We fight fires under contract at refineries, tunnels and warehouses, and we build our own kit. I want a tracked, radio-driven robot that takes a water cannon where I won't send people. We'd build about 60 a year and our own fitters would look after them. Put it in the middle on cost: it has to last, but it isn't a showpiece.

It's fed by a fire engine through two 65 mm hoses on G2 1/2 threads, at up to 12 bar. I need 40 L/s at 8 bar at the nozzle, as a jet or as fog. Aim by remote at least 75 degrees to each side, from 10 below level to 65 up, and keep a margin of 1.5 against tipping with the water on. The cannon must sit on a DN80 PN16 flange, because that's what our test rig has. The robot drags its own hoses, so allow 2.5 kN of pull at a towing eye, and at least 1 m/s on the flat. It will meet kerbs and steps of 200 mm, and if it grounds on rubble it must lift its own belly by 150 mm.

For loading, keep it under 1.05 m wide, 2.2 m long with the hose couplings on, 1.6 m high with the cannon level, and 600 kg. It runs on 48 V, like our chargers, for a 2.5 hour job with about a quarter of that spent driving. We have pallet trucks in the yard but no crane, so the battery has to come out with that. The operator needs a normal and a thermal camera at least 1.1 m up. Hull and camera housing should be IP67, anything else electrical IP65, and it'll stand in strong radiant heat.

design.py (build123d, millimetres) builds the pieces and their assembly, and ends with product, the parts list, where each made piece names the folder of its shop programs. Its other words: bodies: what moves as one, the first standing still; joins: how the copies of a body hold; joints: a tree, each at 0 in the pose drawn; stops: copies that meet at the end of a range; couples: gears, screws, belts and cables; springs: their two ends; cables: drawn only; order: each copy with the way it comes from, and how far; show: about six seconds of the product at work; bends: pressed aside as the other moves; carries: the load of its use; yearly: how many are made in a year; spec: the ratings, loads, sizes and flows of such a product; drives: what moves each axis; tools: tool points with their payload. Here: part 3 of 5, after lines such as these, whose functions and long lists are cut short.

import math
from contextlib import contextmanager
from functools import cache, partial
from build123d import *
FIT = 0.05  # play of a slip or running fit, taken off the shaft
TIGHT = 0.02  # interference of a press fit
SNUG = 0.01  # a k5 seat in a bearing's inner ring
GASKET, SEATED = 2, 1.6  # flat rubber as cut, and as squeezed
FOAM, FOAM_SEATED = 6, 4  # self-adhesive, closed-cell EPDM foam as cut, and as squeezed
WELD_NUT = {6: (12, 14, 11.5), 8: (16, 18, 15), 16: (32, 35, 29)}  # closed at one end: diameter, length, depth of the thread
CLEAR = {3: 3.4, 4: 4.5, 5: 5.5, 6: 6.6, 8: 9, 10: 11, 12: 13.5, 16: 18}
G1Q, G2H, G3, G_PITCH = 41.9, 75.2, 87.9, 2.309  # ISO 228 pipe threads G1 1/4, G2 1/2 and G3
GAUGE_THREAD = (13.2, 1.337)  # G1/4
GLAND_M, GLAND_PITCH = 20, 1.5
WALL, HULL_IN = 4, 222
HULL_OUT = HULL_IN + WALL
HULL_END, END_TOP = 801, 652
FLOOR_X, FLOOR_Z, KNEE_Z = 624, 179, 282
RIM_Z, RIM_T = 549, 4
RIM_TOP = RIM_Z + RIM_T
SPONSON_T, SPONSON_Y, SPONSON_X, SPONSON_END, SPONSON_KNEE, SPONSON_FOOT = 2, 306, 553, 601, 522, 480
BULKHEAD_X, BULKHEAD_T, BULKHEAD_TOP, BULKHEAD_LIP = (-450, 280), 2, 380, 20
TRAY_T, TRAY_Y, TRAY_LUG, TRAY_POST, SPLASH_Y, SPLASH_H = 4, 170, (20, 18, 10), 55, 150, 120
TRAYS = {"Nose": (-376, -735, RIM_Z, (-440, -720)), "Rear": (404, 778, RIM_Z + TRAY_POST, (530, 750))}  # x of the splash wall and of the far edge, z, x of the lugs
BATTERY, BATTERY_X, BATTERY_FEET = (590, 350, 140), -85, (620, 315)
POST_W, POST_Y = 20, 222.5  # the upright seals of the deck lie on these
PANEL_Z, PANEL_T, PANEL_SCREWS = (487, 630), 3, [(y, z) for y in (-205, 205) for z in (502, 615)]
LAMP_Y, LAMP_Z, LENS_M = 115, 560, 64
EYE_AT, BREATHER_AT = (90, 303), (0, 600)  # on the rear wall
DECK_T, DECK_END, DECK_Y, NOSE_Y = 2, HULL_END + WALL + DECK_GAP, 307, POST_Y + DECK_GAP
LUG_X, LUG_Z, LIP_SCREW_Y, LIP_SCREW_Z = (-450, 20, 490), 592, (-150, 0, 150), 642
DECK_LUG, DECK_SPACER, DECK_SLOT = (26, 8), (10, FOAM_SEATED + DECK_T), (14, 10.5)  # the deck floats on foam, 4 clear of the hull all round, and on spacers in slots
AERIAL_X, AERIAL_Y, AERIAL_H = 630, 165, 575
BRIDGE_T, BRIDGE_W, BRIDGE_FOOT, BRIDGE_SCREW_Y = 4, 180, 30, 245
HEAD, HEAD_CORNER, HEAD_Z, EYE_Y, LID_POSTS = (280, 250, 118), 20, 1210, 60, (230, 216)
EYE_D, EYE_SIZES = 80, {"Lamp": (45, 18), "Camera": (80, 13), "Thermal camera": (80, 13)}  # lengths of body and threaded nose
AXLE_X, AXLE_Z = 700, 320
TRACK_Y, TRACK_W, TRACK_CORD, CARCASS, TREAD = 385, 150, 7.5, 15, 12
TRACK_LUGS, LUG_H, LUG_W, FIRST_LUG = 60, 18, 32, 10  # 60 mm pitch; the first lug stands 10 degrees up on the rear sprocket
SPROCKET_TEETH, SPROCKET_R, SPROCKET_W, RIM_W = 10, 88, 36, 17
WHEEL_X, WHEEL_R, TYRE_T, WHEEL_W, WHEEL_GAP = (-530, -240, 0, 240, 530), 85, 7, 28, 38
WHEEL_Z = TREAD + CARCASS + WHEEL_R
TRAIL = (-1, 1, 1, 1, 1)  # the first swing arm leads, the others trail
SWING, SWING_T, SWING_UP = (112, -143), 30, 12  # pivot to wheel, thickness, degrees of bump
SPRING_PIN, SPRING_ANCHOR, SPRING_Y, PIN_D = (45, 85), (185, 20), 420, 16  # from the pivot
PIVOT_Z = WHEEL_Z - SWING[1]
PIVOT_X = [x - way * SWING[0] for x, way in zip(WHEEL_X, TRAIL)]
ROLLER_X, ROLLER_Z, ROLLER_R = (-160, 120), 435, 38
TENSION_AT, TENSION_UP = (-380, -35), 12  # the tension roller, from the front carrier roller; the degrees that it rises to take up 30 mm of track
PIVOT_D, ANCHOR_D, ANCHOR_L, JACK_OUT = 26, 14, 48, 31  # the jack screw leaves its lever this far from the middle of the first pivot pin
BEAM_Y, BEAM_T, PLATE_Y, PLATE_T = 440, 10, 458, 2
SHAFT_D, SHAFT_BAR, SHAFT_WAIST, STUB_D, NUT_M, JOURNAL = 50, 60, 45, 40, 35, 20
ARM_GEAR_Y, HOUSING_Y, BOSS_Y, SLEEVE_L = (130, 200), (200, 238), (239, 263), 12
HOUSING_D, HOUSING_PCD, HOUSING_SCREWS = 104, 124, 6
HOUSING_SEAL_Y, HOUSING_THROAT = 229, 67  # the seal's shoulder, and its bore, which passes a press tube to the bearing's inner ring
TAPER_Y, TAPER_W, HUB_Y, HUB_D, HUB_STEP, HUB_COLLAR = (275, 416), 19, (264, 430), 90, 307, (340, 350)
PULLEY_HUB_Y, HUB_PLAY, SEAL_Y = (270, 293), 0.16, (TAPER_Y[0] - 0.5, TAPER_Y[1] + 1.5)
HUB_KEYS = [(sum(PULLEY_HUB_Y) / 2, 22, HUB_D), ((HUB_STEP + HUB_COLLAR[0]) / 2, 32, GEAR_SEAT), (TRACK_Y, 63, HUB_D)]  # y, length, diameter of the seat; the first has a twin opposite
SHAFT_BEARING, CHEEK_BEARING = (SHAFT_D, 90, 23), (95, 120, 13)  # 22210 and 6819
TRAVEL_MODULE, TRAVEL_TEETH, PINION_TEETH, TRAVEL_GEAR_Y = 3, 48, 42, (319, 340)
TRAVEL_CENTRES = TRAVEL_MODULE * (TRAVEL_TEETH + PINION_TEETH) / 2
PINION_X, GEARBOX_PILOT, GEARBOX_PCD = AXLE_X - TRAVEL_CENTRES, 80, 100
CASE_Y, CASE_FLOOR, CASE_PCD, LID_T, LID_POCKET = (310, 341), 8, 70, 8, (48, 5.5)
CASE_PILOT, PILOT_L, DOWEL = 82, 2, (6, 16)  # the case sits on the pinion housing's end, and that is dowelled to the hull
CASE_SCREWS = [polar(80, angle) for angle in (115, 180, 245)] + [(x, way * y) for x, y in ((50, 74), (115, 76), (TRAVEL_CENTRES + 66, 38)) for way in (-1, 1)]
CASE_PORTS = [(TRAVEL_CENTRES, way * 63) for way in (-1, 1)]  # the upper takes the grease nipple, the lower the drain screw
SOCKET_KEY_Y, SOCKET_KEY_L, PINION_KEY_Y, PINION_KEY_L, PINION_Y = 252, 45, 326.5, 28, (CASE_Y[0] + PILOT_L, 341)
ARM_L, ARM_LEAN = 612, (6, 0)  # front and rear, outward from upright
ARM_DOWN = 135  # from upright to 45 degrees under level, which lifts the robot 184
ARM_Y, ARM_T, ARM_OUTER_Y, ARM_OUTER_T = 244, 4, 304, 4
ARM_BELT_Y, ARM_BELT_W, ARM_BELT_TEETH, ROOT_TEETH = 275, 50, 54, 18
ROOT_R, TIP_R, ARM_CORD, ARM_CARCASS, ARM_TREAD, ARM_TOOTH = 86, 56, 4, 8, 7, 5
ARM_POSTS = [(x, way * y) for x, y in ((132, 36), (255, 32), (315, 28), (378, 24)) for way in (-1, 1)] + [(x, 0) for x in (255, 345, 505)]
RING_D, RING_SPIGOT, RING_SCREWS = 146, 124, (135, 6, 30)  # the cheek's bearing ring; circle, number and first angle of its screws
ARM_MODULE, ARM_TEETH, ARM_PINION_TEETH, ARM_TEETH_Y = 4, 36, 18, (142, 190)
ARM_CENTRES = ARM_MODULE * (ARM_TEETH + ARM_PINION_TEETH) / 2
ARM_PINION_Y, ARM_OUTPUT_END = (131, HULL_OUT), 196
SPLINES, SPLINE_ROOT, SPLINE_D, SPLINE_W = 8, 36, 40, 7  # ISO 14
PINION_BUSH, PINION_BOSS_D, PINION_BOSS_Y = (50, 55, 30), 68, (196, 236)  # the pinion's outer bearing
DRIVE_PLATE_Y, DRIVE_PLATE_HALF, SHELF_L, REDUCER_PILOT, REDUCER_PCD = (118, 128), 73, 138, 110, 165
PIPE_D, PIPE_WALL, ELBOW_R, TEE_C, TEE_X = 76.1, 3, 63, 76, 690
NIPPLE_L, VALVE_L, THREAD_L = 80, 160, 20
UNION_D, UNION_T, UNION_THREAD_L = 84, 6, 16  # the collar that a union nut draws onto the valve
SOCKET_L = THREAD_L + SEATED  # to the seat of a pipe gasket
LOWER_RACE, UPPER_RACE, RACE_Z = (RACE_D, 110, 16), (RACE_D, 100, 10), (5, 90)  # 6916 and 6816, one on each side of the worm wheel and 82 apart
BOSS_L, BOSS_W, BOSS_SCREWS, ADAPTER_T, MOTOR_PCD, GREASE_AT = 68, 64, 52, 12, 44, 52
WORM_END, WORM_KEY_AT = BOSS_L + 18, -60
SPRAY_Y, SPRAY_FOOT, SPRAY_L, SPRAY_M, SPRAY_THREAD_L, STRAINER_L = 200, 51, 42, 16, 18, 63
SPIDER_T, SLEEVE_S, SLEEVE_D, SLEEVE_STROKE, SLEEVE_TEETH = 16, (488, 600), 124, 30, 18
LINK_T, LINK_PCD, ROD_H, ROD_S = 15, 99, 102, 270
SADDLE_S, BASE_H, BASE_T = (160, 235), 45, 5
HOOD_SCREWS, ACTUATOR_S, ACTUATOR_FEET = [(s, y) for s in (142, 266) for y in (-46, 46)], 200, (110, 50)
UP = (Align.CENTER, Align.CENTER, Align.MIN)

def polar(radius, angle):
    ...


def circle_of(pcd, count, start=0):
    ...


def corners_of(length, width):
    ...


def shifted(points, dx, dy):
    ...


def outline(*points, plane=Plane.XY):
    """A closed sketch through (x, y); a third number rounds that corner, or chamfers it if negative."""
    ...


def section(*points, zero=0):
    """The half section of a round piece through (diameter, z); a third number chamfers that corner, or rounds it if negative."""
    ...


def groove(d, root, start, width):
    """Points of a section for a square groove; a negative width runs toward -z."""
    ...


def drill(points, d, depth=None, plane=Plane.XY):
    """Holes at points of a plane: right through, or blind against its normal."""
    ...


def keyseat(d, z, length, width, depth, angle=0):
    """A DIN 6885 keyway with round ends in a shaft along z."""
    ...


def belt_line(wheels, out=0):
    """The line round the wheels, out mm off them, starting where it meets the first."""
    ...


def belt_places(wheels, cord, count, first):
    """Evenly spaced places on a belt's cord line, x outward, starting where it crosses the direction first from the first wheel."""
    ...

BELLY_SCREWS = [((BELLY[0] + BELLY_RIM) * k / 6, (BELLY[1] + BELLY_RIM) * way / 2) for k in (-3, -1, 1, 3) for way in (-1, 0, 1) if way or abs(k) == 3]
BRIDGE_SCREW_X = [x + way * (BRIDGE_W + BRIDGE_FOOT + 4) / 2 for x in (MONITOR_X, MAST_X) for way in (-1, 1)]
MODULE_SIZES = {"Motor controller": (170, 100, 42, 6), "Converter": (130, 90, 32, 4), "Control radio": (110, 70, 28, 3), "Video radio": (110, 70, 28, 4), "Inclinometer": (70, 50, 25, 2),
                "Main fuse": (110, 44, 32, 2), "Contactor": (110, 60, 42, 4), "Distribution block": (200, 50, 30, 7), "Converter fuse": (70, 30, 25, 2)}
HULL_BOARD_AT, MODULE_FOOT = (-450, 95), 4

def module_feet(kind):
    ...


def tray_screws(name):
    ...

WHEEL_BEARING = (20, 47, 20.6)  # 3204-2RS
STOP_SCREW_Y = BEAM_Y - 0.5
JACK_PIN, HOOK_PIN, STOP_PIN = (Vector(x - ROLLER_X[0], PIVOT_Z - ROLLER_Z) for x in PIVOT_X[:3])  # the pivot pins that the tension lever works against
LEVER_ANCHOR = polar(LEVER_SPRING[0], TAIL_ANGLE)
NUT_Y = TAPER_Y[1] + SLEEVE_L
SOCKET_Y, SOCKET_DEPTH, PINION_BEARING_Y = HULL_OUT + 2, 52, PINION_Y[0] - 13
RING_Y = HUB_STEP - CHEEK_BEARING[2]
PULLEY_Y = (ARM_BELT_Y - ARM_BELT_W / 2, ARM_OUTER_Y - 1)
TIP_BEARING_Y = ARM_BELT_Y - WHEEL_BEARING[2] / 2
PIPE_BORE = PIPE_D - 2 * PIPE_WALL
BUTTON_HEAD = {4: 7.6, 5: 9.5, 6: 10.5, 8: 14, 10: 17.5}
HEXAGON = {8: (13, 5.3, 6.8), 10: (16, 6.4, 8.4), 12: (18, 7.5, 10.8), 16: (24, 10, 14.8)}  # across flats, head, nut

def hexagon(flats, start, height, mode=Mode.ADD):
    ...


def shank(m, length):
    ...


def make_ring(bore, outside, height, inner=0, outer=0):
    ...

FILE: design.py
def make_button_screw(m, length):
    with BuildPart() as screw:
        revolve(section(*shank(m, length), (BUTTON_HEAD[m], 0), (BUTTON_HEAD[m], 0.08 * m), (1.3 * m, 0.55 * m, -0.45 * m), (0, 0.55 * m)), Axis.Z)
        hexagon(0.6 * m, 0.55 * m, -0.35 * m, Mode.SUBTRACT)
    return screw.part


def make_countersunk_screw(m, length):
    with BuildPart() as screw:
        revolve(section(*shank(m, length)[:2], (m, -0.62 * m), (2.24 * m, 0), (0, 0)), Axis.Z)
        hexagon(0.6 * m, 0, -0.4 * m, Mode.SUBTRACT)
    return screw.part


def make_bolt(m, length):
    with BuildPart() as bolt:
        revolve(section(*shank(m, length), (0, 0)), Axis.Z)
        hexagon(HEXAGON[m][0], 0, HEXAGON[m][1])
    return bolt.part


def make_set_screw(m, length):
    with BuildPart() as screw:
        revolve(section(*shank(m, length), (0, 0)), Axis.Z)
        hexagon(m / 2, 0, -m / 2, Mode.SUBTRACT)
    return screw.part


def make_tapping_screw():
    with BuildPart() as screw:
        revolve(section((0, -16), (0.8, -16), (4.2, -12.6), (4.2, 0), (8, 0), (8, 3.5, -1.5), (0, 3.5)), Axis.Z)
    return screw.part


def make_nut(m, flats, height):
    with BuildPart() as nut:
        hexagon(flats, 0, height)
        drill([(0, 0)], m)
    return nut.part


def make_lock_nut():
    with BuildPart() as nut:
        add(make_nut(16, HEXAGON[16][0], 13))
        revolve(section((16, 13), (23.5, 13), (19, 16), (16, 16)), Axis.Z)
    return nut.part


def make_nylon_nut():
    with BuildPart() as nut:
        add(make_nut(8, *HEXAGON[8][::2]))
        revolve(section((8, 6.8), (12.2, 6.8), (10.4, 9.2), (8, 9.2)), Axis.Z)
    return nut.part


def make_weld_nut(m):
    """Closed at its far end and welded all round, so that no water passes. Its mouth is at z = 0."""
    d, length, depth = WELD_NUT[m]
    with BuildPart() as nut:
        revolve(section((m, 0), (d, 0), (d, -length, 1), (0, -length), (0, -depth), (m, -depth)), Axis.Z)
    return nut.part


def make_shaft_nut():
    with BuildPart() as nut:
        revolve(section((NUT_M, 0), (52, 0, 1), (52, 8, 2), (NUT_M, 8)), Axis.Z)
        with PolarLocations(26, 4):
            Box(4, 5, 20, mode=Mode.SUBTRACT)
    return nut.part


def make_shoulder_screw():
    with BuildPart() as screw:
        revolve(section((0, -22), (16, -22, 1.2), (16, -4.8), (13.2, -4.8), (13.2, 0), (20, 0, 0.6), (20, 60), (30, 60), (30, 74, 1.2), (0, 74)), Axis.Z)
        hexagon(10, 74, -8.8, Mode.SUBTRACT)
    return screw.part


def make_standoff(m, flats, length, stud):
    with BuildPart() as standoff:
        hexagon(flats, 0, length)
        revolve(section(*shank(m, stud), (0, 0)), Axis.Z)
        drill([(0, 0)], m, min(2 * m, length - 2), Plane.XY.offset(length))
    return standoff.part


def make_lid_standoff():
    with BuildPart() as standoff:
        hexagon(8, 0, HEAD[2])
        for plane in (-Plane.XY, Plane.XY.offset(HEAD[2])):
            drill([(0, 0)], 5, 10, plane)
    return standoff.part


def make_key(width, height, length):
    with BuildPart() as key:
        with BuildSketch():
            SlotOverall(length, width)
        extrude(amount=height)
    return key.part


def make_circlip(root, t, width, lug, gap):
    inner, across = root / 2, (gap + lug) / 2
    with BuildPart() as clip:
        with BuildSketch():
            with Locations((0, 0.2 * width)):
                Circle(inner + 0.8 * width)
            with Locations((-across, -0.6 * inner), (across, -0.6 * inner)):
                Rectangle(lug, inner + lug, align=(Align.CENTER, Align.MAX))
            Circle(inner + lug, mode=Mode.INTERSECT)
            Circle(inner, mode=Mode.SUBTRACT)
            Rectangle(gap, inner + 2 * lug, align=(Align.CENTER, Align.MAX), mode=Mode.SUBTRACT)
        extrude(amount=t)
        drill([(way * across, -math.sqrt((inner + lug / 2) ** 2 - across**2)) for way in (-1, 1)], lug / 2)
    return clip.part


def make_bore_clip(bore, outside, t):
    with BuildPart() as clip:
        add(make_ring(bore, outside, t))
        Box(outside, bore / 6, t, align=(Align.MIN, Align.CENTER, Align.MIN), mode=Mode.SUBTRACT)
    return clip.part


def make_o_ring(bore):
    with BuildPart() as ring:
        Torus(bore / 2 + 1.75, 1.75)
    return ring.part


BEARINGS = {"6004": (20, 42, 12, 69), "6006": (30, 55, 13, 120), "22210": (*SHAFT_BEARING, 600), "6819": (*CHEEK_BEARING, 300), "3204": (*WHEEL_BEARING, 160),
            "6816": (*UPPER_RACE, 150), "6916": (*LOWER_RACE, 380)}  # bore, outside, width, grams


def make_inner_ring(size):
    bore, outside, width = BEARINGS[size][:3]
    return make_ring(bore, bore + 0.32 * (outside - bore), width, inner=0.3)


def make_outer_ring(size):
    bore, outside, width = BEARINGS[size][:3]
    return make_ring(bore + 0.32 * (outside - bore) + 0.6, outside, width, outer=0.3)


def make_taper_cup():
    with BuildPart() as cup:
        revolve(section((56.5, 0), (68, 0, 1), (68, 14.5), (63.6, 14.5)), Axis.Z)
    return cup.part


def make_taper_cone():
    with BuildPart() as cone:
        revolve(section((STUB_D, 0), (47, 0), (47, 2), (57.4, 2), (63.5, 14.5), (52, 16), (52, TAPER_W), (STUB_D, TAPER_W, 1)), Axis.Z)
    return cone.part


def make_shaft_seal(shaft, outside):
    with BuildPart() as seal:
        revolve(section((outside - 4, 0), (outside, 0, 0.5), (outside, 8), (shaft + 2, 8), (shaft, 7), (shaft + 2, 5), (shaft, 2), (shaft + 5, 1), (shaft + 7, 6), (outside - 4, 6)), Axis.Z)
    return seal.part


def make_sealing_cap():
    d = PINION_BUSH[1]
    with BuildPart() as cap:
        revolve(section((0, -2), (d - 4, -2), (d - 4, -8), (d, -8, 0.5), (d, 0), (0, 0)), Axis.Z)
    return cap.part


def make_dowel():
    with BuildPart() as dowel:
        revolve(section((0, 0), (DOWEL[0] + SNUG, 0, 0.5), (DOWEL[0] + SNUG, DOWEL[1], 0.5), (0, DOWEL[1])), Axis.Z)
    return dowel.part


def make_flanged_bush():
    with BuildPart() as bush:
        revolve(section((JOURNAL, -10), (23, -10, 0.5), (23, 0), (30, 0), (30, 1.5), (JOURNAL, 1.5)), Axis.Z)
    return bush.part


SPRING_L = math.dist(SPRING_PIN, SPRING_ANCHOR) - (PIN_D - ANCHOR_D) / 2  # between the middles of the eyes
HOOK_D = PIVOT_D + 1
TENSION_SPRING_L = (HOOK_PIN - Vector(LEVER_ANCHOR)).length - HOOK_D + (PIVOT_D + ANCHOR_D) / 2


def make_spring(length, outside, wire, eye):
    """An extension spring with coned ends and swivel eyes.."""
    neck = eye / 2 + 2 * wire / 3
    with BuildPart() as spring:
        revolve(section((0, neck), (wire, neck), (outside, neck + 14), (outside, length - neck - 14), (wire, length - neck), (0, length - neck),
                        (0, length - neck - 8), (outside - 2 * wire, length - neck - 18), (outside - 2 * wire, neck + 18), (0, neck + 8)), Axis.Z)
        with Locations(*[Pos(0, 0, z) * Rot(90, 0, 0) for z in (0, length)]):
            Torus((eye + wire) / 2 + FIT, wire / 2)
    return spring.part


def make_eye_bolt():
    with BuildPart() as bolt:
        revolve(section(*shank(16, 27), (35, 0), (35, 12, 3), (0, 12)), Axis.Z)
        with Locations(Pos(0, 0, 31.5) * Rot(90, 0, 0)):
            Torus(24.5, 6.9)
    return bolt.part


def make_star_knob():
    with BuildPart() as knob:
        revolve(section(*shank(8, 16), (18, 0), (18, 13), (40, 16), (40, 25, -3), (0, 25)), Axis.Z)
        drill(circle_of(46, 7), 11)
    return knob.part


def make_grease_nipple():
    with BuildPart() as nipple:
        revolve(section(*shank(6, 5.5), (4.5, 0), (4.5, 6), (6.5, 7.5), (4, 10.5), (0, 10.5)), Axis.Z)
        hexagon(7, 0, 3)
    return nipple.part


def make_gland(m, flats, height, thread, cable):
    """As tightened on its cable."""
    with BuildPart() as gland:
        revolve(section((cable, -thread), (m, -thread, 0.7), (m, 0), (flats - 1, 0), (flats - 1, height, -m / 5), (cable, height)), Axis.Z)
        hexagon(flats, 0, height / 4)
        drill([(0, 0)], cable)
    return gland.part


def make_blanking_plug():
    with BuildPart() as plug:
        revolve(section(*shank(GLAND_M, 6), (24, 0), (24, 3, 1), (0, 3)), Axis.Z)
        hexagon(8, 3, -4, Mode.SUBTRACT)
    return plug.part


# ---------------------------------------------------------------- belts

TRACK_WHEELS = [(AXLE_X, AXLE_Z, SPROCKET_R), *[(x, ROLLER_Z, ROLLER_R) for x in ROLLER_X[::-1]], (ROLLER_X[0] + TENSION_AT[0], ROLLER_Z + TENSION_AT[1], ROLLER_R),
                (-AXLE_X, AXLE_Z, SPROCKET_R), (WHEEL_X[0], WHEEL_Z, WHEEL_R), (WHEEL_X[-1], WHEEL_Z, WHEEL_R)]
LUGS = belt_places(TRACK_WHEELS, TRACK_CORD, TRACK_LUGS, FIRST_LUG)
ARM_WHEELS = [(0, 0, ROOT_R), (ARM_L, 0, TIP_R)]


def belt_band(wheels, carcass, places, tread):
    with BuildSketch() as band:
        add(Face(Wire(belt_line(wheels, carcass))))
        with Locations(*places):
            add(tread)
        add(Face(Wire(belt_line(wheels))), mode=Mode.SUBTRACT)
    return band.sketch


def make_main_belt():
    face, back, crown = -TRACK_CORD, CARCASS - TRACK_CORD - 3, CARCASS - TRACK_CORD + TREAD
    lug = outline((face - LUG_H, -7), (face + 1, -13), (face + 1, 13), (face - LUG_H, 7))
    with BuildPart() as track:
        with BuildSketch():
            add(belt_band(TRACK_WHEELS, CARCASS, LUGS, outline((back, -17), (crown + 1, -11), (crown + 1, 11), (back, 17))))
            add(Face(Wire(belt_line(TRACK_WHEELS, CARCASS + TREAD))), mode=Mode.INTERSECT)
        extrude(amount=TRACK_W / 2, both=True)
        with BuildSketch():
            with Locations(*LUGS):
                add(lug)
        extrude(amount=LUG_W / 2, both=True)
    return track.part


def make_arm_belt():
    places = belt_places(ARM_WHEELS, ARM_CORD, ARM_BELT_TEETH, 180)
    back, crown = ARM_CARCASS - ARM_CORD - 2, ARM_CARCASS - ARM_CORD + ARM_TREAD
    with BuildPart() as belt:
        with BuildSketch():
            add(belt_band(ARM_WHEELS, ARM_CARCASS, places, outline((back, -11), (crown, -8), (crown, 8), (back, 11))))
            with Locations(*[place * Pos(7 - ARM_CORD - ARM_TOOTH, 0) for place in places]):
                Circle(7)
        extrude(amount=ARM_BELT_W / 2, both=True)
    return belt.part


# ---------------------------------------------------------------- drives

def motor_along_x(start, frame, length, y, z):
    """A square servo motor with its brake and encoder."""
    with BuildSketch(Plane.YZ.offset(start)) as sketch:
        with Locations((y, z)):
            RectangleRounded(frame, frame, frame / 8)
    extrude(sketch.sketch, length)


def plug(plane, d=16, height=12):
    add(Solid.make_cylinder(d / 2, height, plane))


TRAVEL_MOTOR_Y = HULL_IN - 125
TRAVEL_PLUGS = [Plane(origin=(x, 0, TRAVEL_MOTOR_Y + 55)) for x in (100, 130)]  # power, and brake with encoder


def make_travel_gear_motor():
    """Right-angle planetary gearbox and motor; z is the distance from the middle of the robot."""
    with BuildPart() as unit:
        revolve(section((0, HULL_IN - 75), (115, HULL_IN - 75, 2), (115, HULL_IN), (GEARBOX_PILOT - FIT, HULL_IN), (GEARBOX_PILOT - FIT, HULL_OUT - 0.5, 0.5), (25.1, HULL_OUT - 0.5), (25.1, HULL_IN - 40), (0, HULL_IN - 40)), Axis.Z)
        with Locations((0, 0, TRAVEL_MOTOR_Y)):
            Box(100, 100, 100)
        motor_along_x(50, 110, 230, 0, TRAVEL_MOTOR_Y)
        drill(circle_of(GEARBOX_PCD, 4, 45), 10, 18, Plane.XY.offset(HULL_IN))
        for plane in TRAVEL_PLUGS:
            plug(plane, height=6)
    return unit.part


def make_travel_output():
    with BuildPart() as shaft:
        revolve(section((0, HULL_IN - 39.9), (25, HULL_IN - 39.9), (25, HULL_IN + 55, 1), (0, HULL_IN + 55)), Axis.Z)
        keyseat(25, SOCKET_KEY_Y, SOCKET_KEY_L, 8, 4)
    return shaft.part


ARM_MOTOR_PLUGS = [Plane(origin=(x, 40, -42)) for x in (-225, -195)]


def make_arm_gear_motor():
    """Planetary gearbox, worm reducer and motor; z is the distance from the middle of the robot."""
    face = DRIVE_PLATE_Y[0]
    with BuildPart() as unit:
        with BuildSketch(Plane.XY.offset(face)):
            RectangleRounded(142, 142, 10)
        extrude(amount=-15)
        revolve(section((0, -42), (140, -42, 2), (140, face), (REDUCER_PILOT - FIT, face), (REDUCER_PILOT - FIT, face + 5, 1), (0, face + 5)), Axis.Z)
        extrude(outline((-70, -52, 10), (55, -52, 30), (55, 75, 10), (-70, 75, 10), plane=Plane.XY.offset(-122)), 80)
        motor_along_x(-250, 80, 180, 40, -82)
        drill([(0, 0)], 50.1, 55, Plane.XY.offset(face + 5))
        drill(circle_of(REDUCER_PCD, 4, 45), CLEAR[10], 15, Plane.XY.offset(face))
        for plane in ARM_MOTOR_PLUGS:
            plug(plane)
    return unit.part


def make_arm_output():
    start, root = ARM_PINION_Y[0], SPLINE_ROOT - FIT
    with BuildPart() as shaft:
        revolve(section((0, DRIVE_PLATE_Y[0] - 49.9), (50, DRIVE_PLATE_Y[0] - 49.9), (50, start), (SPLINE_D, start), (SPLINE_D, ARM_OUTPUT_END, 1.5), (0, ARM_OUTPUT_END)), Axis.Z)
        with BuildSketch(Plane.XY.offset(start)):
            Circle(SPLINE_D)
            Circle(root / 2, mode=Mode.SUBTRACT)
            with PolarLocations(SPLINE_D / 2, SPLINES):
                Rectangle(SPLINE_W, SPLINE_W, mode=Mode.SUBTRACT)
        extrude(amount=ARM_OUTPUT_END - start, mode=Mode.SUBTRACT)
    return shaft.part


ENCODER_Y = (170, 196)
ENCODER_PLUG = Plane(origin=(-53, 0, sum(ENCODER_Y) / 2), z_dir=(-1, 0, 0))


def make_arm_encoder():
    """Its tether reaches under the top screw of the bearing housing."""
    start, end = ENCODER_Y
    with BuildPart() as case:
        revolve(section((72.6, start), (108, start, 2), (108, end), (72.6, end)), Axis.Z)
        extrude(outline((52.5, end - 1), (53.5, end - 1), (53.5, HULL_IN - 1), (70, HULL_IN - 1), (70, HULL_IN), (52.5, HULL_IN), plane=Plane.YZ), 8, both=True)
        drill([(0, HOUSING_PCD / 2)], CLEAR[8])
        plug(ENCODER_PLUG, 14)
    return case.part


def make_arm_encoder_hub():
    with BuildPart() as hub:
        revolve(section((SHAFT_BAR, ENCODER_Y[0] - 8), (78, ENCODER_Y[0] - 8), (78, ENCODER_Y[0] - 0.3), (72, ENCODER_Y[0] - 0.3), (72, ENCODER_Y[1]), (SHAFT_BAR, ENCODER_Y[1])), Axis.Z)
    return hub.part


def make_monitor_motor():
    with BuildPart() as unit:
        revolve(section((0, -138), (50, -138, 1), (50, -126), (52, -126), (52, -44), (56, -44), (56, 0), (32, 0), (32, 4), (12.1, 4), (12.1, -14), (16.1, -14), (16.1, -20), (0, -20)), Axis.Z)
        drill(circle_of(MOTOR_PCD, 4), 5, 11, Plane.XY)
    return unit.part


def make_monitor_motor_shaft():
    with BuildPart() as shaft:
        revolve(section((0, -19.9), (16, -19.9), (16, -14.1), (12 - TIGHT, -14.1), (12 - TIGHT, 32, 0.5), (0, 32)), Axis.Z)
        keyseat(12, BOSS_L + ADAPTER_T + WORM_KEY_AT, 16, 4, 2.5)
    return shaft.part


def make_home_switch():
    with BuildPart() as switch:
        revolve(section((0, -19), (8, -19, 0.5), (8, 9), (6, 9), (6, 14), (0, 14)), Axis.Z)
    return switch.part

ROD_AXIS = Plane(origin=(0, 0, ROD_H - BASE_H - BASE_T), x_dir=(0, 0, 1), z_dir=(1, 0, 0))
NUT_S = 200  # the actuator's nut, drawn back


def make_actuator():
    """x runs along the barrel, z = 0 lies on the base."""
    with BuildPart() as unit:
        with Locations((ACTUATOR_S, 0)):
            Box(ACTUATOR_FEET[0] + 14, ACTUATOR_FEET[1] + 14, 5, align=UP)
        extrude(outline((-18, 5), (18, 5), (18, 106, 17), (-18, 106, 17), plane=Plane.YZ.offset(135)), 25)
        extrude(outline((-16, 5), (16, 5), (16, 68, 15), (-16, 68, 15), plane=Plane.YZ.offset(160)), ROD_S - 168)
        add(Solid.make_cylinder(17, 80, Plane(origin=(160, 0, 88), z_dir=(1, 0, 0))))
        drill([(0, 0)], 26.2, SLEEVE_STROKE + 10, ROD_AXIS.offset(NUT_S + SLEEVE_STROKE + 10))
        drill([(0, 0)], 20.1, ROD_S - NUT_S, ROD_AXIS.offset(ROD_S))
        drill(shifted(corners_of(*ACTUATOR_FEET), ACTUATOR_S, 0), CLEAR[5])
    return unit.part


def make_actuator_rod():
    with BuildPart() as rod:
        revolve(section((0, NUT_S), (26, NUT_S), (26, NUT_S + 10), (20, NUT_S + 10), (20, ROD_S, 0.5), (8, ROD_S), (8, ROD_S - 16), (0, ROD_S - 16)), Axis.Z)
    return rod.part


# ---------------------------------------------------------------- pipe fittings

def make_elbow():
    """Starts along z and ends along x."""
    with BuildPart() as elbow:
        with BuildSketch():
            Circle(PIPE_D / 2)
            Circle(PIPE_BORE / 2, mode=Mode.SUBTRACT)
        revolve(axis=Axis((ELBOW_R, 0, 0), (0, 1, 0)), revolution_arc=90)
    return elbow.part


def make_tee():
    with BuildPart() as tee:
        for d, mode in ((PIPE_D, Mode.ADD), (PIPE_BORE, Mode.SUBTRACT)):
            Cylinder(d / 2, 2 * TEE_C, rotation=(0, 90, 0), mode=mode)
            Cylinder(d / 2 - 0.05, TEE_C, align=UP, mode=mode)
    return tee.part


BALL_R = 48
VALVE_PLUG = Plane(origin=(0, 130, -55), z_dir=(0, 0, -1))
GAUGE_PORT = Plane(origin=(0, -58, 45), z_dir=(0, -1, 0))  # ahead of the ball


def make_valve():
    """The water runs along z, the actuator lies toward +y.."""
    end = VALVE_L / 2
    with BuildPart() as valve:
        revolve(section((0, -end), (G3, -end, 1.5), (G3, -48), (112, -30), (112, 30), (G3, 48), (G3, end, 1.5), (0, end)), Axis.Z)
        plug(GAUGE_PORT.offset(-20), 24, 20)
        add(Solid.make_cylinder(22, 40, Plane(origin=(0, 40, 0), z_dir=(0, 1, 0))))
        extrude(outline(*[(x, z, 12) for x, z in ((-45, -55), (45, -55), (45, 55), (-45, 55))], plane=Plane.XZ.offset(-180)), 100)
        plug(VALVE_PLUG)
        Sphere(BALL_R + FIT, mode=Mode.SUBTRACT)
        drill([(0, 0)], 62)
        drill([(0, 0)], 20.1, 110, Plane(origin=(0, 110, 0), z_dir=(0, 1, 0)))
        drill([(0, 0)], GAUGE_THREAD[0], 15, GAUGE_PORT)
        drill([(0, 0)], 4, 30, GAUGE_PORT)
    return valve.part


def make_valve_ball():
    with BuildPart() as ball:
        Sphere(BALL_R)
        add(Solid.make_cylinder(10, 109, Plane(origin=(0, 0, 0), z_dir=(0, 1, 0))))
        drill([(0, 0)], 62)
    return ball.part


def make_union_nut():
    """z = 0 is the end of the valve.."""
    seat = SEATED + UNION_T
    with BuildPart() as nut:
        hexagon(96, -UNION_THREAD_L, UNION_THREAD_L + seat + UNION_T)
        drill([(0, 0)], PIPE_D + 0.9)
        drill([(0, 0)], G3, UNION_THREAD_L + seat, Plane.XY.offset(seat))
    return nut.part


def make_pressure_transmitter():
    with BuildPart() as transmitter:
        revolve(section(*shank(GAUGE_THREAD[0], 12), (21, 0), (21, 40, 1), (12, 40), (12, 50), (0, 50)), Axis.Z)
        hexagon(22, 0, 8)
    return transmitter.part


CHECK_L, INLET_SWIVEL_L = 80, 80
RELIEF_PORT = Plane(origin=(0, -60, 40), x_dir=(1, 0, 0), z_dir=(0, -1, 0))  # behind the flap


def make_check_valve():
    with BuildPart() as valve:
        revolve(section((65, -24), (G2H, -24, 1.5), (G2H, 0), (84, 0), (84, CHECK_L, 2), (65, CHECK_L)), Axis.Z)
        hexagon(86, 0, 24)
        plug(RELIEF_PORT.offset(-30), 52, 30)
        drill([(0, 0)], 65)
        drill([(0, 0)], G2H, SOCKET_L, Plane.XY.offset(CHECK_L))
        drill([(0, 0)], G1Q, THREAD_L, RELIEF_PORT)
        drill([(0, 0)], 32, 40, RELIEF_PORT)
    return valve.part


def make_relief_valve():
    """Blows off to the side."""
    outlet = Plane(origin=(36, 0, 36), z_dir=(1, 0, 0))
    with BuildPart() as valve:
        revolve(section((0, -16), (G1Q, -16, 1.5), (G1Q, 0), (48, 0), (48, 12), (54, 15), (54, 58), (38, 66), (38, 105, 3), (0, 105)), Axis.Z)
        hexagon(50, 0, 10)
        plug(outlet.offset(-36), 40, 36)
        drill([(0, 0)], 32, 20, outlet)
        plug(Plane(origin=(0, 0, 24), z_dir=(-1, 0, 0)), 14, 46)
        with Locations((-36, 0, 24)):
            Box(10, 6, 22, align=UP)
    return valve.part


def make_breather():
    """Lets the sealed hull breathe when the spray cools it, so that it draws no water past its seals.."""
    with BuildPart() as breather:
        revolve(section(*shank(GLAND_M, 10), (24, 0), (24, 10, 1.5), (0, 10)), Axis.Z)
        hexagon(27, 0, 5)
    return breather.part


def make_drain_valve():
    with BuildPart() as valve:
        revolve(section(*shank(GLAND_M, 10), (26, 0), (26, 4, 1.5), (0, 4)), Axis.Z)
        hexagon(8, 4, -4, Mode.SUBTRACT)
    return valve.part


def make_inlet_swivel():
    end = INLET_SWIVEL_L
    with BuildPart() as swivel:
        revolve(section((65, -THREAD_L), (G2H, -THREAD_L, 1.5), (G2H, 0), (88, 0, 1), (88, 22), (100, 26), *groove(100, 95, 44, 5), (100, end - 8), (90, end), (G2H, end), (G2H, end + THREAD_L, 1.5), (65, end + THREAD_L)), Axis.Z)
    return swivel.part


def make_hose_coupling():
    with BuildPart() as coupling:
        revolve(section((G2H, 0), (96, 0, 2), (96, 22), (88, 24), (88, 34), (102, 36), (102, 66, 3), (84, 68), (84, 95, 2), (65, 95), (65, SOCKET_L), (G2H, SOCKET_L)), Axis.Z)
    return coupling.part


def make_spray_nozzle():
    with BuildPart() as nozzle:
        revolve(section(*shank(6, 6), (7, 0), (7, 8, 1), (0, 8)), Axis.Z)
        hexagon(8, 0, 5)
        drill([(0, 0)], 1.8)
    return nozzle.part


def make_strainer():
    with BuildPart() as strainer:
        revolve(section((0, 0), (26, 0, 1), (26, 8), (40, 16, -4), (40, STRAINER_L - 16, -4), (26, STRAINER_L - 8), (26, STRAINER_L, 1), (0, STRAINER_L)), Axis.Z)
        drill([(0, 0)], 12)
        for plane in (-Plane.XY, Plane.XY.offset(STRAINER_L)):
            drill([(0, 0)], SPRAY_M, SPRAY_THREAD_L + 2, plane)
    return strainer.part


# ---------------------------------------------------------------- electrics

BATTERY_PLUGS = [Plane(origin=(x, y, BATTERY[2])) for x, y in ((220, -90), (220, 90), (180, -90))]  # plus, minus, charging; under the middle hatch


def make_battery():
    with BuildPart() as battery:
        with GridLocations(0, BATTERY_FEET[1], 1, 2):
            Box(BATTERY_FEET[0] + 30, 30, 4, align=UP)
        with BuildSketch():
            RectangleRounded(*BATTERY[:2], 10)
        extrude(amount=BATTERY[2])
        drill(corners_of(*BATTERY_FEET), CLEAR[8])
        for plane in BATTERY_PLUGS:
            plug(plane, 20)
    return battery.part


def module_plugs(kind):
    length, _, height, count = MODULE_SIZES[kind]
    return [Plane(origin=((k - (count - 1) / 2) * (length - 30) / count, 0, height)) for k in range(count)]


def make_module(kind):
    length, width, height, _ = MODULE_SIZES[kind]
    with BuildPart() as module:
        Box(length, width, MODULE_FOOT, align=UP)
        with BuildSketch():
            RectangleRounded(length - 24, width, 4)
        extrude(amount=height)
        drill(module_feet(kind), CLEAR[4])
        for plane in module_plugs(kind):
            plug(plane, 14, 8)
    return module.part


def make_eye(kind):
    """A camera or lamp: its threaded nose looks along z."""
    length, nose = EYE_SIZES[kind]
    with BuildPart() as case:
        revolve(section((0, -length), (EYE_D, -length, 3), (EYE_D, 0), (LENS_M, 0), (LENS_M, nose, 0.5), (52, nose), (52, nose - 7), (0, nose - 7)), Axis.Z)
        plug((-Plane.XY).offset(length), 12, 8)
    return case.part


def make_lens(kind):
    seat = EYE_SIZES[kind][1] - 7
    with BuildPart() as lens:
        revolve(section((0, seat), (52, seat), (52, seat + 5, 1), (0, seat + 5)), Axis.Z)
    return lens.part


def make_sensor():
    with BuildPart() as sensor:
        revolve(section(*shank(GLAND_M, 12), (36, 0), (36, 45, 2), (12, 45), (12, 53), (0, 53)), Axis.Z)
    return sensor.part


def make_aerial():
    with BuildPart() as aerial:
        revolve(section(*shank(16, 14), (30, 0), (30, 20), (18, 34), (18, 70), (14, 74), (14, AERIAL_H, -5), (0, AERIAL_H)), Axis.Z)
    return aerial.part


def make_panel_unit(*front):
    """A switch or socket for a 22 mm hole.."""
    with BuildPart() as unit:
        revolve(section((0, -47), (21, -47), (21, -16), (22, -16), (22, 0), (29.5, 0), (29.5, 11), *front), Axis.Z)
    return unit.part


def make_stop_button():
    return make_panel_unit((20, 11), (20, 26), (40, 27), (40, 39, -7), (0, 39))


def make_charging_socket():
    return make_panel_unit((32, 11), (32, 22, 2), (0, 22))


def make_isolator():
    with BuildPart() as isolator:
        add(make_panel_unit((0, 11)))
        extrude(outline((-8, 11), (8, 11), (24, 20), (24, 34, 4), (-24, 34, 4), (-24, 20), plane=Plane.XZ), 5, both=True)
    return isolator.part


# ---------------------------------------------------------------- how the pieces are placed and put together

PLACES, BODIES, ORDER = {}, {"hull": []}, []
JOINS, JOINTS, STOPS, COUPLES, SPRINGS, BENDS, DRIVES = [], [], [], [], [], [], []
frames, bodies, steps = [Location()], ["hull"], [ORDER]
X, Y, Z = Vector(1, 0, 0), Vector(0, 1, 0), Vector(0, 0, 1)
FLIP = Rot(180, 0, 0)


def numbers(vector):
    return [round(v, 4) + 0 for v in vector]


def point(local=(0, 0, 0)):
    return numbers((frames[-1] * Pos(local)).position)


def heading(local):
    return numbers((frames[-1] * Pos(local)).position - frames[-1].position)


def located(place):
    """A Location from a Location, a Plane, or a height along z."""
    return Pos(0, 0, place) if isinstance(place, (int, float)) else place.location if isinstance(place, Plane) else place


@contextmanager
def within(place=0, body=None):
    frames.append(frames[-1] * located(place))
    bodies.append(body or bodies[-1])
    yield
    frames.pop(), bodies.pop()


def step(names, *path, **words):
    """One step of assembly; the path leads from the place outward."""
    if len(path) == 1:
        words.update({"from": heading(path[0].normalized()), "travel": round(path[0].length, 1)})
    elif path:
        words["path"] = [heading(move) for move in path]
    steps[-1].append({"put": names, **words})


@contextmanager
def group(name, *path):
    steps.append([])
    yield
    inner = steps.pop()
    steps[-1].append({"group": name, "steps": inner})
    step(["@" + name], *path)


def copy(piece, place=0, body=None, **joins):
    PLACES.setdefault(piece, []).append(frames[-1] * located(place))
    name = f"{piece}-{len(PLACES[piece])}"
    BODIES.setdefault(body or bodies[-1], []).append(name)
    JOINS.extend([name, other, kind] for kind, others in joins.items() for other in ([others] if isinstance(others, str) else others))
    return name


def put(piece, place, *path, body=None, **joins):
    name = copy(piece, place, body, **joins)
    step([name], *path)
    return name


def screws(piece, points, plane=0, travel=None, *aside):
    """Copies at points of a plane, which come in against its normal."""
    with within(plane):
        names = [copy(piece, Pos(x, y)) for x, y in points]
        step(names, Z * (travel or int(piece.split("x")[-1]) + 2), *aside)
    return names


def screw(piece, plane, *way):
    return screws(piece, [(0, 0)], plane, *way)[0]


def weld_nuts(m, points, plane, on):
    """Their mouths lie at points of a plane, and they come from behind it."""
    with within(plane):
        step([copy(f"Weld nut M{m}", Pos(x, y), weld=on) for x, y in points], -Z * 15)


def bearing(size, place, inner, outer, way):
    """inner and outer: the body of each ring, and the copy that it is pressed on or in, if any."""
    rings = [copy(f"Bearing {size} {ring} ring", place, body, press=seat) for ring, (body, *seat) in (("inner", inner), ("outer", outer))]
    step(rings, way)
    return rings


def joint(name, on, place=0, kind="hinge", **words):
    with within(place):
        JOINTS.append({"name": name, "type": kind, "on": on, "moves": name, "at": point(), "axis": heading(Z), **words})


def axle(x, z, way, angle=0, y=0):
    """A frame on an axis along y: z points to the side way, and x stands angle degrees up from the robot's x."""
    across, up = polar(1, angle)
    return Plane(origin=(x, way * y, z), x_dir=(across, 0, up), z_dir=(0, way, 0)).location


def upright(way, y, t):
    """For a plate drawn in x and z, which lies from y to y + t on the side way."""
    return Plane.XZ.offset(y if way < 0 else -y - t)


def meshed(teeth_a, angle_a, toward, teeth_b):
    """The angle of a gear that lies in the direction toward from another, and meshes with it."""
    return toward + 180 + 180 / teeth_b - (angle_a - toward) * teeth_a / teeth_b


def key(size, d, z, depth, angle=0, *path):
    place = Plane(origin=(*polar(d / 2 - depth, angle), z), x_dir=(0, 0, 1), z_dir=(*polar(1, angle), 0))
    return put(f"Key {size}", place, Vector(*polar(depth + 1, angle)), *path)


SIDES = {"left": -1, "right": 1}
ENDS = {"front": -1, "rear": 1}
ARM_ANGLE = {"front": 90 + ARM_LEAN[0], "rear": 90 - ARM_LEAN[1]}
FRONT_LUG = min((lug.position for lug in LUGS), key=lambda at: at.X)
HUB_ANGLE = {"rear": FIRST_LUG, "front": math.degrees(math.atan2(FRONT_LUG.Y - AXLE_Z, FRONT_LUG.X + AXLE_X)) + 4 * 360 / SPROCKET_TEETH}  # lugs and arm belt teeth both lie in their pockets
PINION_ANGLE = meshed(TRAVEL_TEETH, HUB_ANGLE["rear"], 180, PINION_TEETH)
FRONT_WALL = Plane(origin=(-HULL_END, 0, 0), x_dir=(0, -1, 0), z_dir=(-1, 0, 0))
REAR_WALL = Plane.YZ.offset(HULL_END)
LIP_SCREWS, EYES_AT = [(y, LIP_SCREW_Z) for y in LIP_SCREW_Y], [(way * EYE_AT[0], EYE_AT[1]) for way in (-1, 1)]
BELLY_AT = Pos(BATTERY_X, 0, FLOOR_Z - WALL - FOAM_SEATED)  # the weld nuts stand out to here, and stop the belly plate


def drive_frame(end):
    """On a cross shaft: x toward the end of the hull, y up, z toward its gear."""
    return axle(ENDS[end] * AXLE_X, AXLE_Z, -ENDS[end], 180 if end == "front" else 0)


def weld_hull():
    """The seats of cross shafts, reducers and pinions are cut small, and bored in line in one set-up once the hull is welded."""
    floor = put("Hull floor", 0)
    sides = [put(f"{side.title()} hull side", upright(way, HULL_IN, WALL), Y * 50 * way, weld=floor) for side, way in SIDES.items()]
    walls = [put("Front wall", FRONT_WALL, -X * 50, weld=[floor, *sides]), put("Rear wall", REAR_WALL, X * 50, weld=[floor, *sides])]
    weld_nuts(8, BELLY_SCREWS, BELLY_AT * FLIP, floor)
    weld_nuts(6, PANEL_SCREWS, FRONT_WALL, walls[0])
    weld_nuts(16, EYES_AT, REAR_WALL, walls[1])
    for plane, wall in zip((FRONT_WALL, REAR_WALL), walls):
        weld_nuts(6, LIP_SCREWS, plane.offset(DECK_END + DECK_T - DECK_SPACER[1] - HULL_END), wall)
    for piece, x, angle in zip(("Front bulkhead", "Bulkhead"), BULKHEAD_X, (0, 180)):
        put(piece, Pos(x, 0) * Rot(0, 0, angle), Z * 500, weld=[floor, *sides])
    for end, wall, side in zip(ENDS, walls, sides[::-1]):
        with within(drive_frame(end)):
            put("Side doubler", HULL_IN - WALL, Y * 500, weld=side)
            plate = put("Drive plate", DRIVE_PLATE_Y[0], Y * 500, weld=[floor, wall])
            put("Drive shelf", Plane(origin=(-DRIVE_PLATE_HALF, ARM_CENTRES + DRIVE_PLATE_HALF, DRIVE_PLATE_Y[1]), x_dir=X, z_dir=-Y), Y * 200, weld=[plate, side])
            put("Pinion boss", Pos(0, ARM_CENTRES, PINION_BOSS_Y[0]), Z * 50, weld=side)
    rims, pads = [], []
    for way, side in zip(SIDES.values(), sides):
        step([copy("Tray lug", Pos(x, y, RIM_Z - TRAY_LUG[2]), weld=side) for name in TRAYS for x, y in tray_screws(name) if y * way > 0], Z * 110)
        sponson = put("Sponson", Rot(0, 0, 90 - 90 * way), Y * 100 * way, weld=side)
        ends = []
        for end in ENDS.values():
            along = Vector(end * (SPONSON_X - SPONSON_END), way * (SPONSON_Y - HULL_OUT)).normalized()
            face = Plane(origin=(end * SPONSON_END, way * HULL_OUT), x_dir=along, z_dir=along.cross(Z))
            ends.append(put("Sponson end", face.offset(0 if end == way else -SPONSON_T), X * 60 * end, weld=sponson))
        with group(f"rim {len(rims) + 1}", Z * 130):
            rim = put("Hull rim", RIM_Z if way > 0 else Pos(0, 0, RIM_TOP) * FLIP, weld=[side, sponson, *ends])
            weld_nuts(8, [(x, way * BRIDGE_SCREW_Y) for x in BRIDGE_SCREW_X], RIM_Z, rim)
        rims.append(rim)
        for x in LUG_X:
            with within(Plane(origin=(x, way * (DECK_Y - FOAM_SEATED), LUG_Z), x_dir=X * -way, z_dir=Y * way)):
                lug = put("Deck lug", -DECK_LUG[1], Y * 110, weld=rim)
                pads.append((frames[-1], lug, Y * 20 * way))
    posts = {(end, way): put("Corner post", axle(end * (HULL_END - POST_W / 2), (RIM_TOP + END_TOP) / 2, way, 0, POST_Y - WALL), Z * 110, weld=wall)
             for end, wall in zip(ENDS.values(), walls) for way in SIDES.values()}
    for way, rim in zip(SIDES.values(), rims):
        put("Rim gasket", RIM_TOP if way > 0 else Pos(0, 0, RIM_TOP + FOAM) * FLIP, Z * 110, glue=rim)
    for place, lug, way_out in pads:
        put("Lug pad", place, way_out, glue=lug)
    for (end, way), post in posts.items():
        put("Corner gasket", axle(end * (HULL_END + (WALL - POST_W) / 2), (RIM_TOP + FOAM + END_TOP) / 2, way, 0, POST_Y), Y * 20 * way, glue=post)
    for wall, name, end in zip((FRONT_WALL, REAR_WALL), walls, ENDS.values()):
        put("Lip gasket", wall.location * Pos(0, LIP_SCREW_Z, WALL), X * 20 * end, glue=name)
    put("Belly gasket", Pos(BATTERY_X, 0, FLOOR_Z - WALL - FOAM), -Z * 20, glue=floor)
    screws("Eye bolt", EYES_AT, REAR_WALL.offset(WALL), 35)
    with within(REAR_WALL.location * Pos(BREATHER_AT)):
        put("Breather", WALL, Z * 15)
        put("Gland nut", FLIP, -Z * 15)


def fit_bearing_housing(end, shaft, tether):
    with group(f"{end} bearing housing {1 + tether}", Z * 260):
        housing = put("Bearing housing", HOUSING_Y[0])
        bearing("22210", HOUSING_Y[0], [f"{end} arms", shaft], ["hull", housing], -Z * 25)
    with within(Pos(0, 0, HULL_IN) * FLIP):
        top, *sides, bottom = sorted(circle_of(HOUSING_PCD, HOUSING_SCREWS, 30), key=lambda at: at[1])
        ways = ([X * 60], [], []) if tether else [[-X * 150]] * 3
        piece, seats = ("Cap screw M8x16", (0, 0, tether)) if tether else ("Cap screw M8x20", [WALL] * 3)  # beside the gear they pass the doubler too
        for points, seat, aside in zip(([bottom], sides, [top]), seats, ways):
            screws(piece, points, seat, 80, *aside)
    return housing


def fit_cross_shaft(end):
    """A tube through each empty seal seat bears on the inner ring while it is pressed, so no force passes through the rollers."""
    arms, lean, shaft = f"{end} arms", ARM_LEAN[end == "rear"], f"Cross shaft-{1 + (end == 'rear')}"
    turn = Rot(0, 0, 90 - lean)
    with within(drive_frame(end)):
        joint(arms, "hull", Rot(0, 180, 0), range=[-lean, ARM_DOWN - lean])
        housings = [fit_bearing_housing(end, shaft, 0)]
        gear = put("Arm gear", Pos(0, 0, ARM_GEAR_Y[0]) * turn, -X * 157, Y * 420, body=arms)
        with within(Rot(0, 180, 0)):
            step([copy("Arm encoder"), copy("Arm encoder hub", body=arms, clamp=shaft)], Y * 400)
        put("Cross shaft", turn, -Z * 920, body=arms)
        with within(Rot(0, 180, 0)):
            housings.append(fit_bearing_housing(end, shaft, 1))
        for housing, angle in zip(housings, (0, 180)):
            with within(Rot(0, angle, 0)):
                put("Shaft seal", HOUSING_SEAL_Y, Z * 230, press=housing)
    return gear


def fit_arm_drive(end, gear):
    arms, pinion_body = f"{end} arms", f"{end} arm pinion"
    with within(drive_frame(end) * Pos(0, ARM_CENTRES)):
        joint(pinion_body, "hull")
        angle = Rot(0, 0, meshed(ARM_TEETH, 90 - ARM_LEAN[end == "rear"], 90, ARM_PINION_TEETH))
        boss = f"Pinion boss-{1 + (end == 'rear')}"
        put("Pinion bush", PINION_BOSS_Y[0], Z * 50, press=boss)
        pinion = put("Arm pinion", Pos(0, 0, ARM_PINION_Y[0]) * angle, -Z * 115, Y * 400, body=pinion_body)
        unit = [copy("Arm gear motor"), copy("Arm output", angle, pinion_body)]
        step(unit, -Z * 80, Y * 400)
        put("Sealing cap", PINION_BOSS_Y[1], Z * 15, press=boss)
        for x, y in circle_of(REDUCER_PCD, 4, 45):
            screws("Cap screw M10x25", [(x, y)], Pos(0, 0, DRIVE_PLATE_Y[0] - 15) * FLIP, 27, (Vector(x, -20) if y > 0 else Vector(0, y)) * 0.4)
    COUPLES.append({"follows": pinion_body, "drive": arms, "ratio": ARM_TEETH / ARM_PINION_TEETH, "between": [pinion, gear]})
    # 750 W, 2.4 N m at 3000 rpm, through 30:1, 30:1 and 36:18, 59 % efficient: 2500 N m, where the controller limits it. The planetary gearbox is rated for 1050 N m.
    # At that peak the teeth pass 37 kN: 33 kN on the nearer 22210 (static rating 108 kN), 15 MPa in the pinion's bush, 110 MPa on the splines and on the gear's flats
    # The case-hardened flanks see 1960 MPa at the rated torque with shocks. At 3.3 rpm the pinion stays under 100,000 loaded turns, for which they bear 2400 (ISO 6336)
    DRIVES.append({"joint": arms, "by": unit, "rated": 2100, "peak": 2500, "speed": 10, "brake": True})


def fit_travel_drive(side):
    way, body = SIDES[side], f"{side} travel pinion"
    turning = axle(PINION_X, AXLE_Z, way, PINION_ANGLE)
    joint(body, "hull", axle(PINION_X, AXLE_Z, -1, 0, -way * TRACK_Y))
    with group(f"{side} travel motor", Y * -57 * way, Z * 450):
        unit = [copy("Travel gear motor", axle(PINION_X, AXLE_Z, way, 180)), copy("Travel output", turning, body)]
        step(unit)
    with within(axle(PINION_X, AXLE_Z, way, 0, HULL_IN)):
        step([copy("Dowel", Pos(at), press=f"{side.title()} hull side-1") for at in circle_of(GEARBOX_PCD, 2, 90)], Z * 20)
    with within(turning, body):
        key("8x7x45", 25, SOCKET_KEY_Y, 4)
        with group(f"{side} pinion shaft", Z * 60):
            shaft = put("Pinion shaft", SOCKET_Y)
            with within(turning.inverse() * axle(PINION_X, AXLE_Z, way), "hull"):
                housing = put("Pinion housing", HULL_OUT, -Z * 90)
            bearing("6006", PINION_BEARING_Y, [body, shaft], ["hull", housing], Z * 50)
            for angle in (0, 180):
                key("8x7x28", 30, PINION_KEY_Y, 4, angle)
    screws("Cap screw M10x30", circle_of(GEARBOX_PCD, 4, 45), axle(PINION_X, AXLE_Z, way, 0, HOUSING_Y[1]))
    # 2 kW, 6.4 N m at 3000 rpm, through 20:1 and 48:42
    DRIVES.append({"joint": f"{side} track", "by": unit, "rated": 135, "peak": 280, "speed": 787, "brake": True})
    return shaft


def fit_corner(side, end, pinion_shaft):
    """One arm, and the hub that runs beside it. Gives the sprocket, and what is left to fit once the track is on."""
    way, x, title = SIDES[side], ENDS[end] * AXLE_X, f"{side} {end}"
    arms, hub_body, tip_body = f"{end} arms", f"{side} track" if end == "rear" else f"{side} idler", f"{title} tip wheel"
    arm_frame, hub_frame = axle(x, AXLE_Z, way, ARM_ANGLE[end]), axle(x, AXLE_Z, way, HUB_ANGLE[end])
    joint(hub_body, "hull", axle(x, AXLE_Z, -1, 0, -way * TRACK_Y))
    joint(tip_body, arms, axle(x, AXLE_Z, -1, ARM_ANGLE[end], -way * ARM_BELT_Y) * Pos(ARM_L, 0))
    with within(arm_frame, arms):
        with group(f"{title} arm", Z * 220):
            plate = put("Arm plate", ARM_Y)
            put("Arm boss", BOSS_Y[0], Z * 30, weld=plate)
            screws("Arm standoff", ARM_POSTS, ARM_Y + ARM_T, 12)
            put("Arm core", ARM_Y + ARM_T, Z * 60)
            with within(Pos(ARM_L, 0)):
                pin = put("Tip axle", ARM_Y + ARM_T, Z * 10)
                put("Washer M10", Pos(0, 0, ARM_Y) * FLIP, -Z * 10)
                screw("Button screw M10x20", Pos(0, 0, ARM_Y - 2) * FLIP)
                with group(tip_body, Z * 60):
                    tip = put("Tip wheel", ARM_BELT_Y, body=tip_body)
                    bearing("3204", TIP_BEARING_Y, [arms], [tip_body, tip], Z * 40)
                    put("Bore circlip 47", TIP_BEARING_Y + WHEEL_BEARING[2], Z * 20, body=tip_body, snap=tip)
                put("Circlip 20", TIP_BEARING_Y + WHEEL_BEARING[2], Z * 25, snap=pin)
        put("Seal sleeve", BOSS_Y[1], Z * 190)
    with within(hub_frame, hub_body):
        with group(f"{title} hub", Z * 210):
            hub = put("Track hub", HUB_Y[0])
            for y, mouth, turn, out in ((TAPER_Y[0] + TAPER_W, SEAL_Y[0], FLIP, -Z), (TAPER_Y[1] - TAPER_W, SEAL_Y[1], Rot(), Z)):
                place = Pos(0, 0, y) * turn
                if out == Z:
                    put("Cone spacer", TAPER_Y[0] + TAPER_W, Z * 140, body=arms)
                step([copy("Taper cup", place, press=hub), copy("Taper cone", place, arms)], out * 36)
                put("Shaft seal", Pos(0, 0, mouth) * turn, out * 16, press=hub)
            if end == "rear":
                key("10x8x32", HUB_KEYS[1][2], HUB_KEYS[1][0], 5)
                gear = put("Travel gear", HUB_STEP, -Z * 80)
                with within(hub_frame.inverse() * axle(x, AXLE_Z, way, 180, CASE_Y[0]), "hull"), group(f"{side} gear case", -Z * 80):
                    case = put("Gear case", 0)
                    put("Case seal", Pos(0, 0, CASE_FLOOR) * FLIP, -Z * 15, press=case)
            with within(hub_frame.inverse() * arm_frame, arms), group(f"{title} cheek", -Z * 50):
                put("Arm cheek", ARM_OUTER_Y)
                ring = put("Cheek ring", RING_Y, -Z * 10)
                screws("Countersunk screw M4x12", circle_of(*RING_SCREWS), ARM_OUTER_Y + ARM_OUTER_T)
                bearing("6819", RING_Y, [hub_body, hub], [arms, ring], -Z * 20)
            for angle in (0, 180):
                key("10x8x22", HUB_KEYS[0][2], HUB_KEYS[0][0], 5, angle, -Z * 35)
            pulley = put("Root pulley", PULLEY_Y[0], -Z * 45)
            put("Circlip 90", PULLEY_HUB_Y[0] - 3, -Z * 30, snap=hub)
    with within(arm_frame, arms):
        put("Seal sleeve", TAPER_Y[1], Z * 40)
        put("Shaft nut", NUT_Y, Z * 25)
        belt = copy("Arm belt", ARM_BELT_Y)
        step([belt], in_place="wound")  # laid round its wheels and closed by its pin
        screws("Button screw M6x12", ARM_POSTS, ARM_OUTER_Y + ARM_OUTER_T)
        put("Washer M10", Pos(ARM_L, 0, ARM_OUTER_Y + ARM_OUTER_T), Z * 10)
        screw("Button screw M10x20", Pos(ARM_L, 0, ARM_OUTER_Y + ARM_OUTER_T + 2))
    COUPLES.append({"follows": tip_body, "drive": hub_body, "between": [tip, pulley], "belt": belt})
    if end == "rear":
        with within(axle(x, AXLE_Z, way, 180)):
            screws("Countersunk screw M5x12", shifted(circle_of(CASE_PCD, 4), TRAVEL_CENTRES, 0), CASE_Y[0] + CASE_FLOOR, 35)
        with within(axle(PINION_X, AXLE_Z, way, PINION_ANGLE), f"{side} travel pinion"):
            pinion = put("Travel pinion", PINION_Y[0], Z * 40, press=pinion_shaft)
            put("Circlip 30", PINION_Y[1], Z * 15, snap=pinion_shaft)
        with within(axle(x, AXLE_Z, way, 180)):
            with group(f"{side} gear case lid", Z * 110):
                lid = put("Gear case lid", CASE_Y[1])
                put("Case seal", CASE_Y[1], Z * 15, press=lid)
                for piece, at in zip(("Sealing screw M6x8", "Grease nipple"), CASE_PORTS[::way]):
                    screw(piece, Pos(*at, CASE_Y[1] + LID_T), 10)
            screws("Countersunk screw M4x16", CASE_SCREWS, CASE_Y[1] + LID_T)
        COUPLES.append({"follows": f"{side} travel pinion", "drive": hub_body, "ratio": -TRAVEL_TEETH / PINION_TEETH, "between": [pinion, gear]})
    with within(hub_frame, hub_body):
        key("10x8x63", HUB_D, TRACK_Y, 5)
        put("Sprocket rim", HUB_COLLAR[1], Z * 105)
        sprocket = put("Sprocket", TRACK_Y - SPROCKET_W / 2, Z * 90)
    return sprocket, partial(close_sprocket, hub_frame, hub_body, hub)


def close_sprocket(frame, body, hub):
    with within(frame, body):
        put("Sprocket rim", TRACK_Y + SPROCKET_W / 2, Z * 65)
        put("Circlip 90", TRACK_Y + SPROCKET_W / 2 + RIM_W, Z * 45, snap=hub)


def fit_road_wheel(name):
    with group(name, Z * 70):
        wheel = put("Road wheel", 0)
        return put("Tyre", WHEEL_GAP / 2, Z * 35, glue=wheel)


WHEEL_WEB = WHEEL_GAP / 2 + 12


def close_road_wheel(frame, body):
    with within(frame, body):
        fit_road_wheel(f"{body} outer")
        put("Washer M16", WHEEL_WEB, Z * 50)
        put("Lock nut M16", WHEEL_WEB + 3, Z * 50)


def hang_spring(piece, start, end, gap, moving, *path):
    """A spring from a pin of the hull to one of the body moving; the middle of its first eye lies gap from the first pin's."""
    along = (end - start).normalized()
    spring = put(piece, Plane(origin=start + along * gap, x_dir=Z.cross(along), z_dir=along), *path, body="hull")
    SPRINGS.append({"copy": spring, "from": ["hull", point(start)], "to": [moving, point(end)]})


def fit_swing_arm(side, k):
    """A road wheel on its arm, with its spring. Gives the inner tyre, and what is left to fit once the track is on."""
    way, trail, swing, wheel_body = SIDES[side], TRAIL[k], f"{side} swing arm {k + 1}", f"{side} road wheel {k + 1}"
    out, flange = Z * -trail * way, SWING_T / 2
    with within(axle(PIVOT_X[k], PIVOT_Z, -trail, 90 - 90 * trail, -trail * way * TRACK_Y), swing):
        joint(swing, "hull", range=[0, SWING_UP])
        with group(swing, out * 110):
            arm = put("Swing arm", 0)
            put("Flanged bush", flange, Z * 15, press=arm)
            put("Flanged bush", Pos(0, 0, -flange) * FLIP, -Z * 15, press=arm)
            with within(Plane(origin=Vector(SPRING_PIN) - out * flange, z_dir=out)):
                horn = put("Spring pin", 0, Z * 40, press=arm)
                put("Circlip 16", -1.15, -Z * 10, snap=horn)
            with within(Pos(SWING)):
                joint(wheel_body, swing, 0 if trail > 0 else FLIP)
                bearing("3204", -WHEEL_BEARING[2] / 2, [wheel_body], [swing, arm], Z * 30)
                put("Bore circlip 47", WHEEL_BEARING[2] / 2, Z * 10, snap=arm)
                with within(Plane(origin=(0, 0, 0), x_dir=X, z_dir=out), wheel_body):
                    close = partial(close_road_wheel, frames[-1], wheel_body)
                    with within(FLIP):
                        tyre = fit_road_wheel(f"{wheel_body} inner")
                        put("Shoulder screw", WHEEL_WEB - 60, Z * 90)
        put("Circlip 20", Plane(origin=out * (flange + 1.7), z_dir=out), out * 45, body="hull", snap=f"Pivot pin-{k + 1 + len(PIVOT_X) * (way > 0)}")
        hang_spring("Spring", *[Vector(p) + out * (SPRING_Y - TRACK_Y) for p in (SPRING_ANCHOR, SPRING_PIN)], (PIN_D - ANCHOR_D) / 2, swing, out * 50)
    return tyre, close, partial(load_spring, way, k, swing)


def load_spring(way, k, swing):
    """The arm hangs 15 degrees past its stop, where its spring is slack, while the anchor goes in; then its wheel is jacked up, and the stop screw follows."""
    on_beam = lambda at, y: axle(PIVOT_X[k] + TRAIL[k] * at[0], PIVOT_Z + at[1], way, 0, y)
    put("Spring anchor", on_beam(SPRING_ANCHOR, BEAM_Y + BEAM_T) * FLIP, Y * 60 * way)
    stop = put("Cap screw M10x16", on_beam(SPRING_PIN, STOP_SCREW_Y), Y * 40 * way, body=swing)
    STOPS.extend({"joint": swing, "at": at, "between": [stop, f"Track beam-{1 + (way > 0)}"]} for at in (0, SWING_UP))
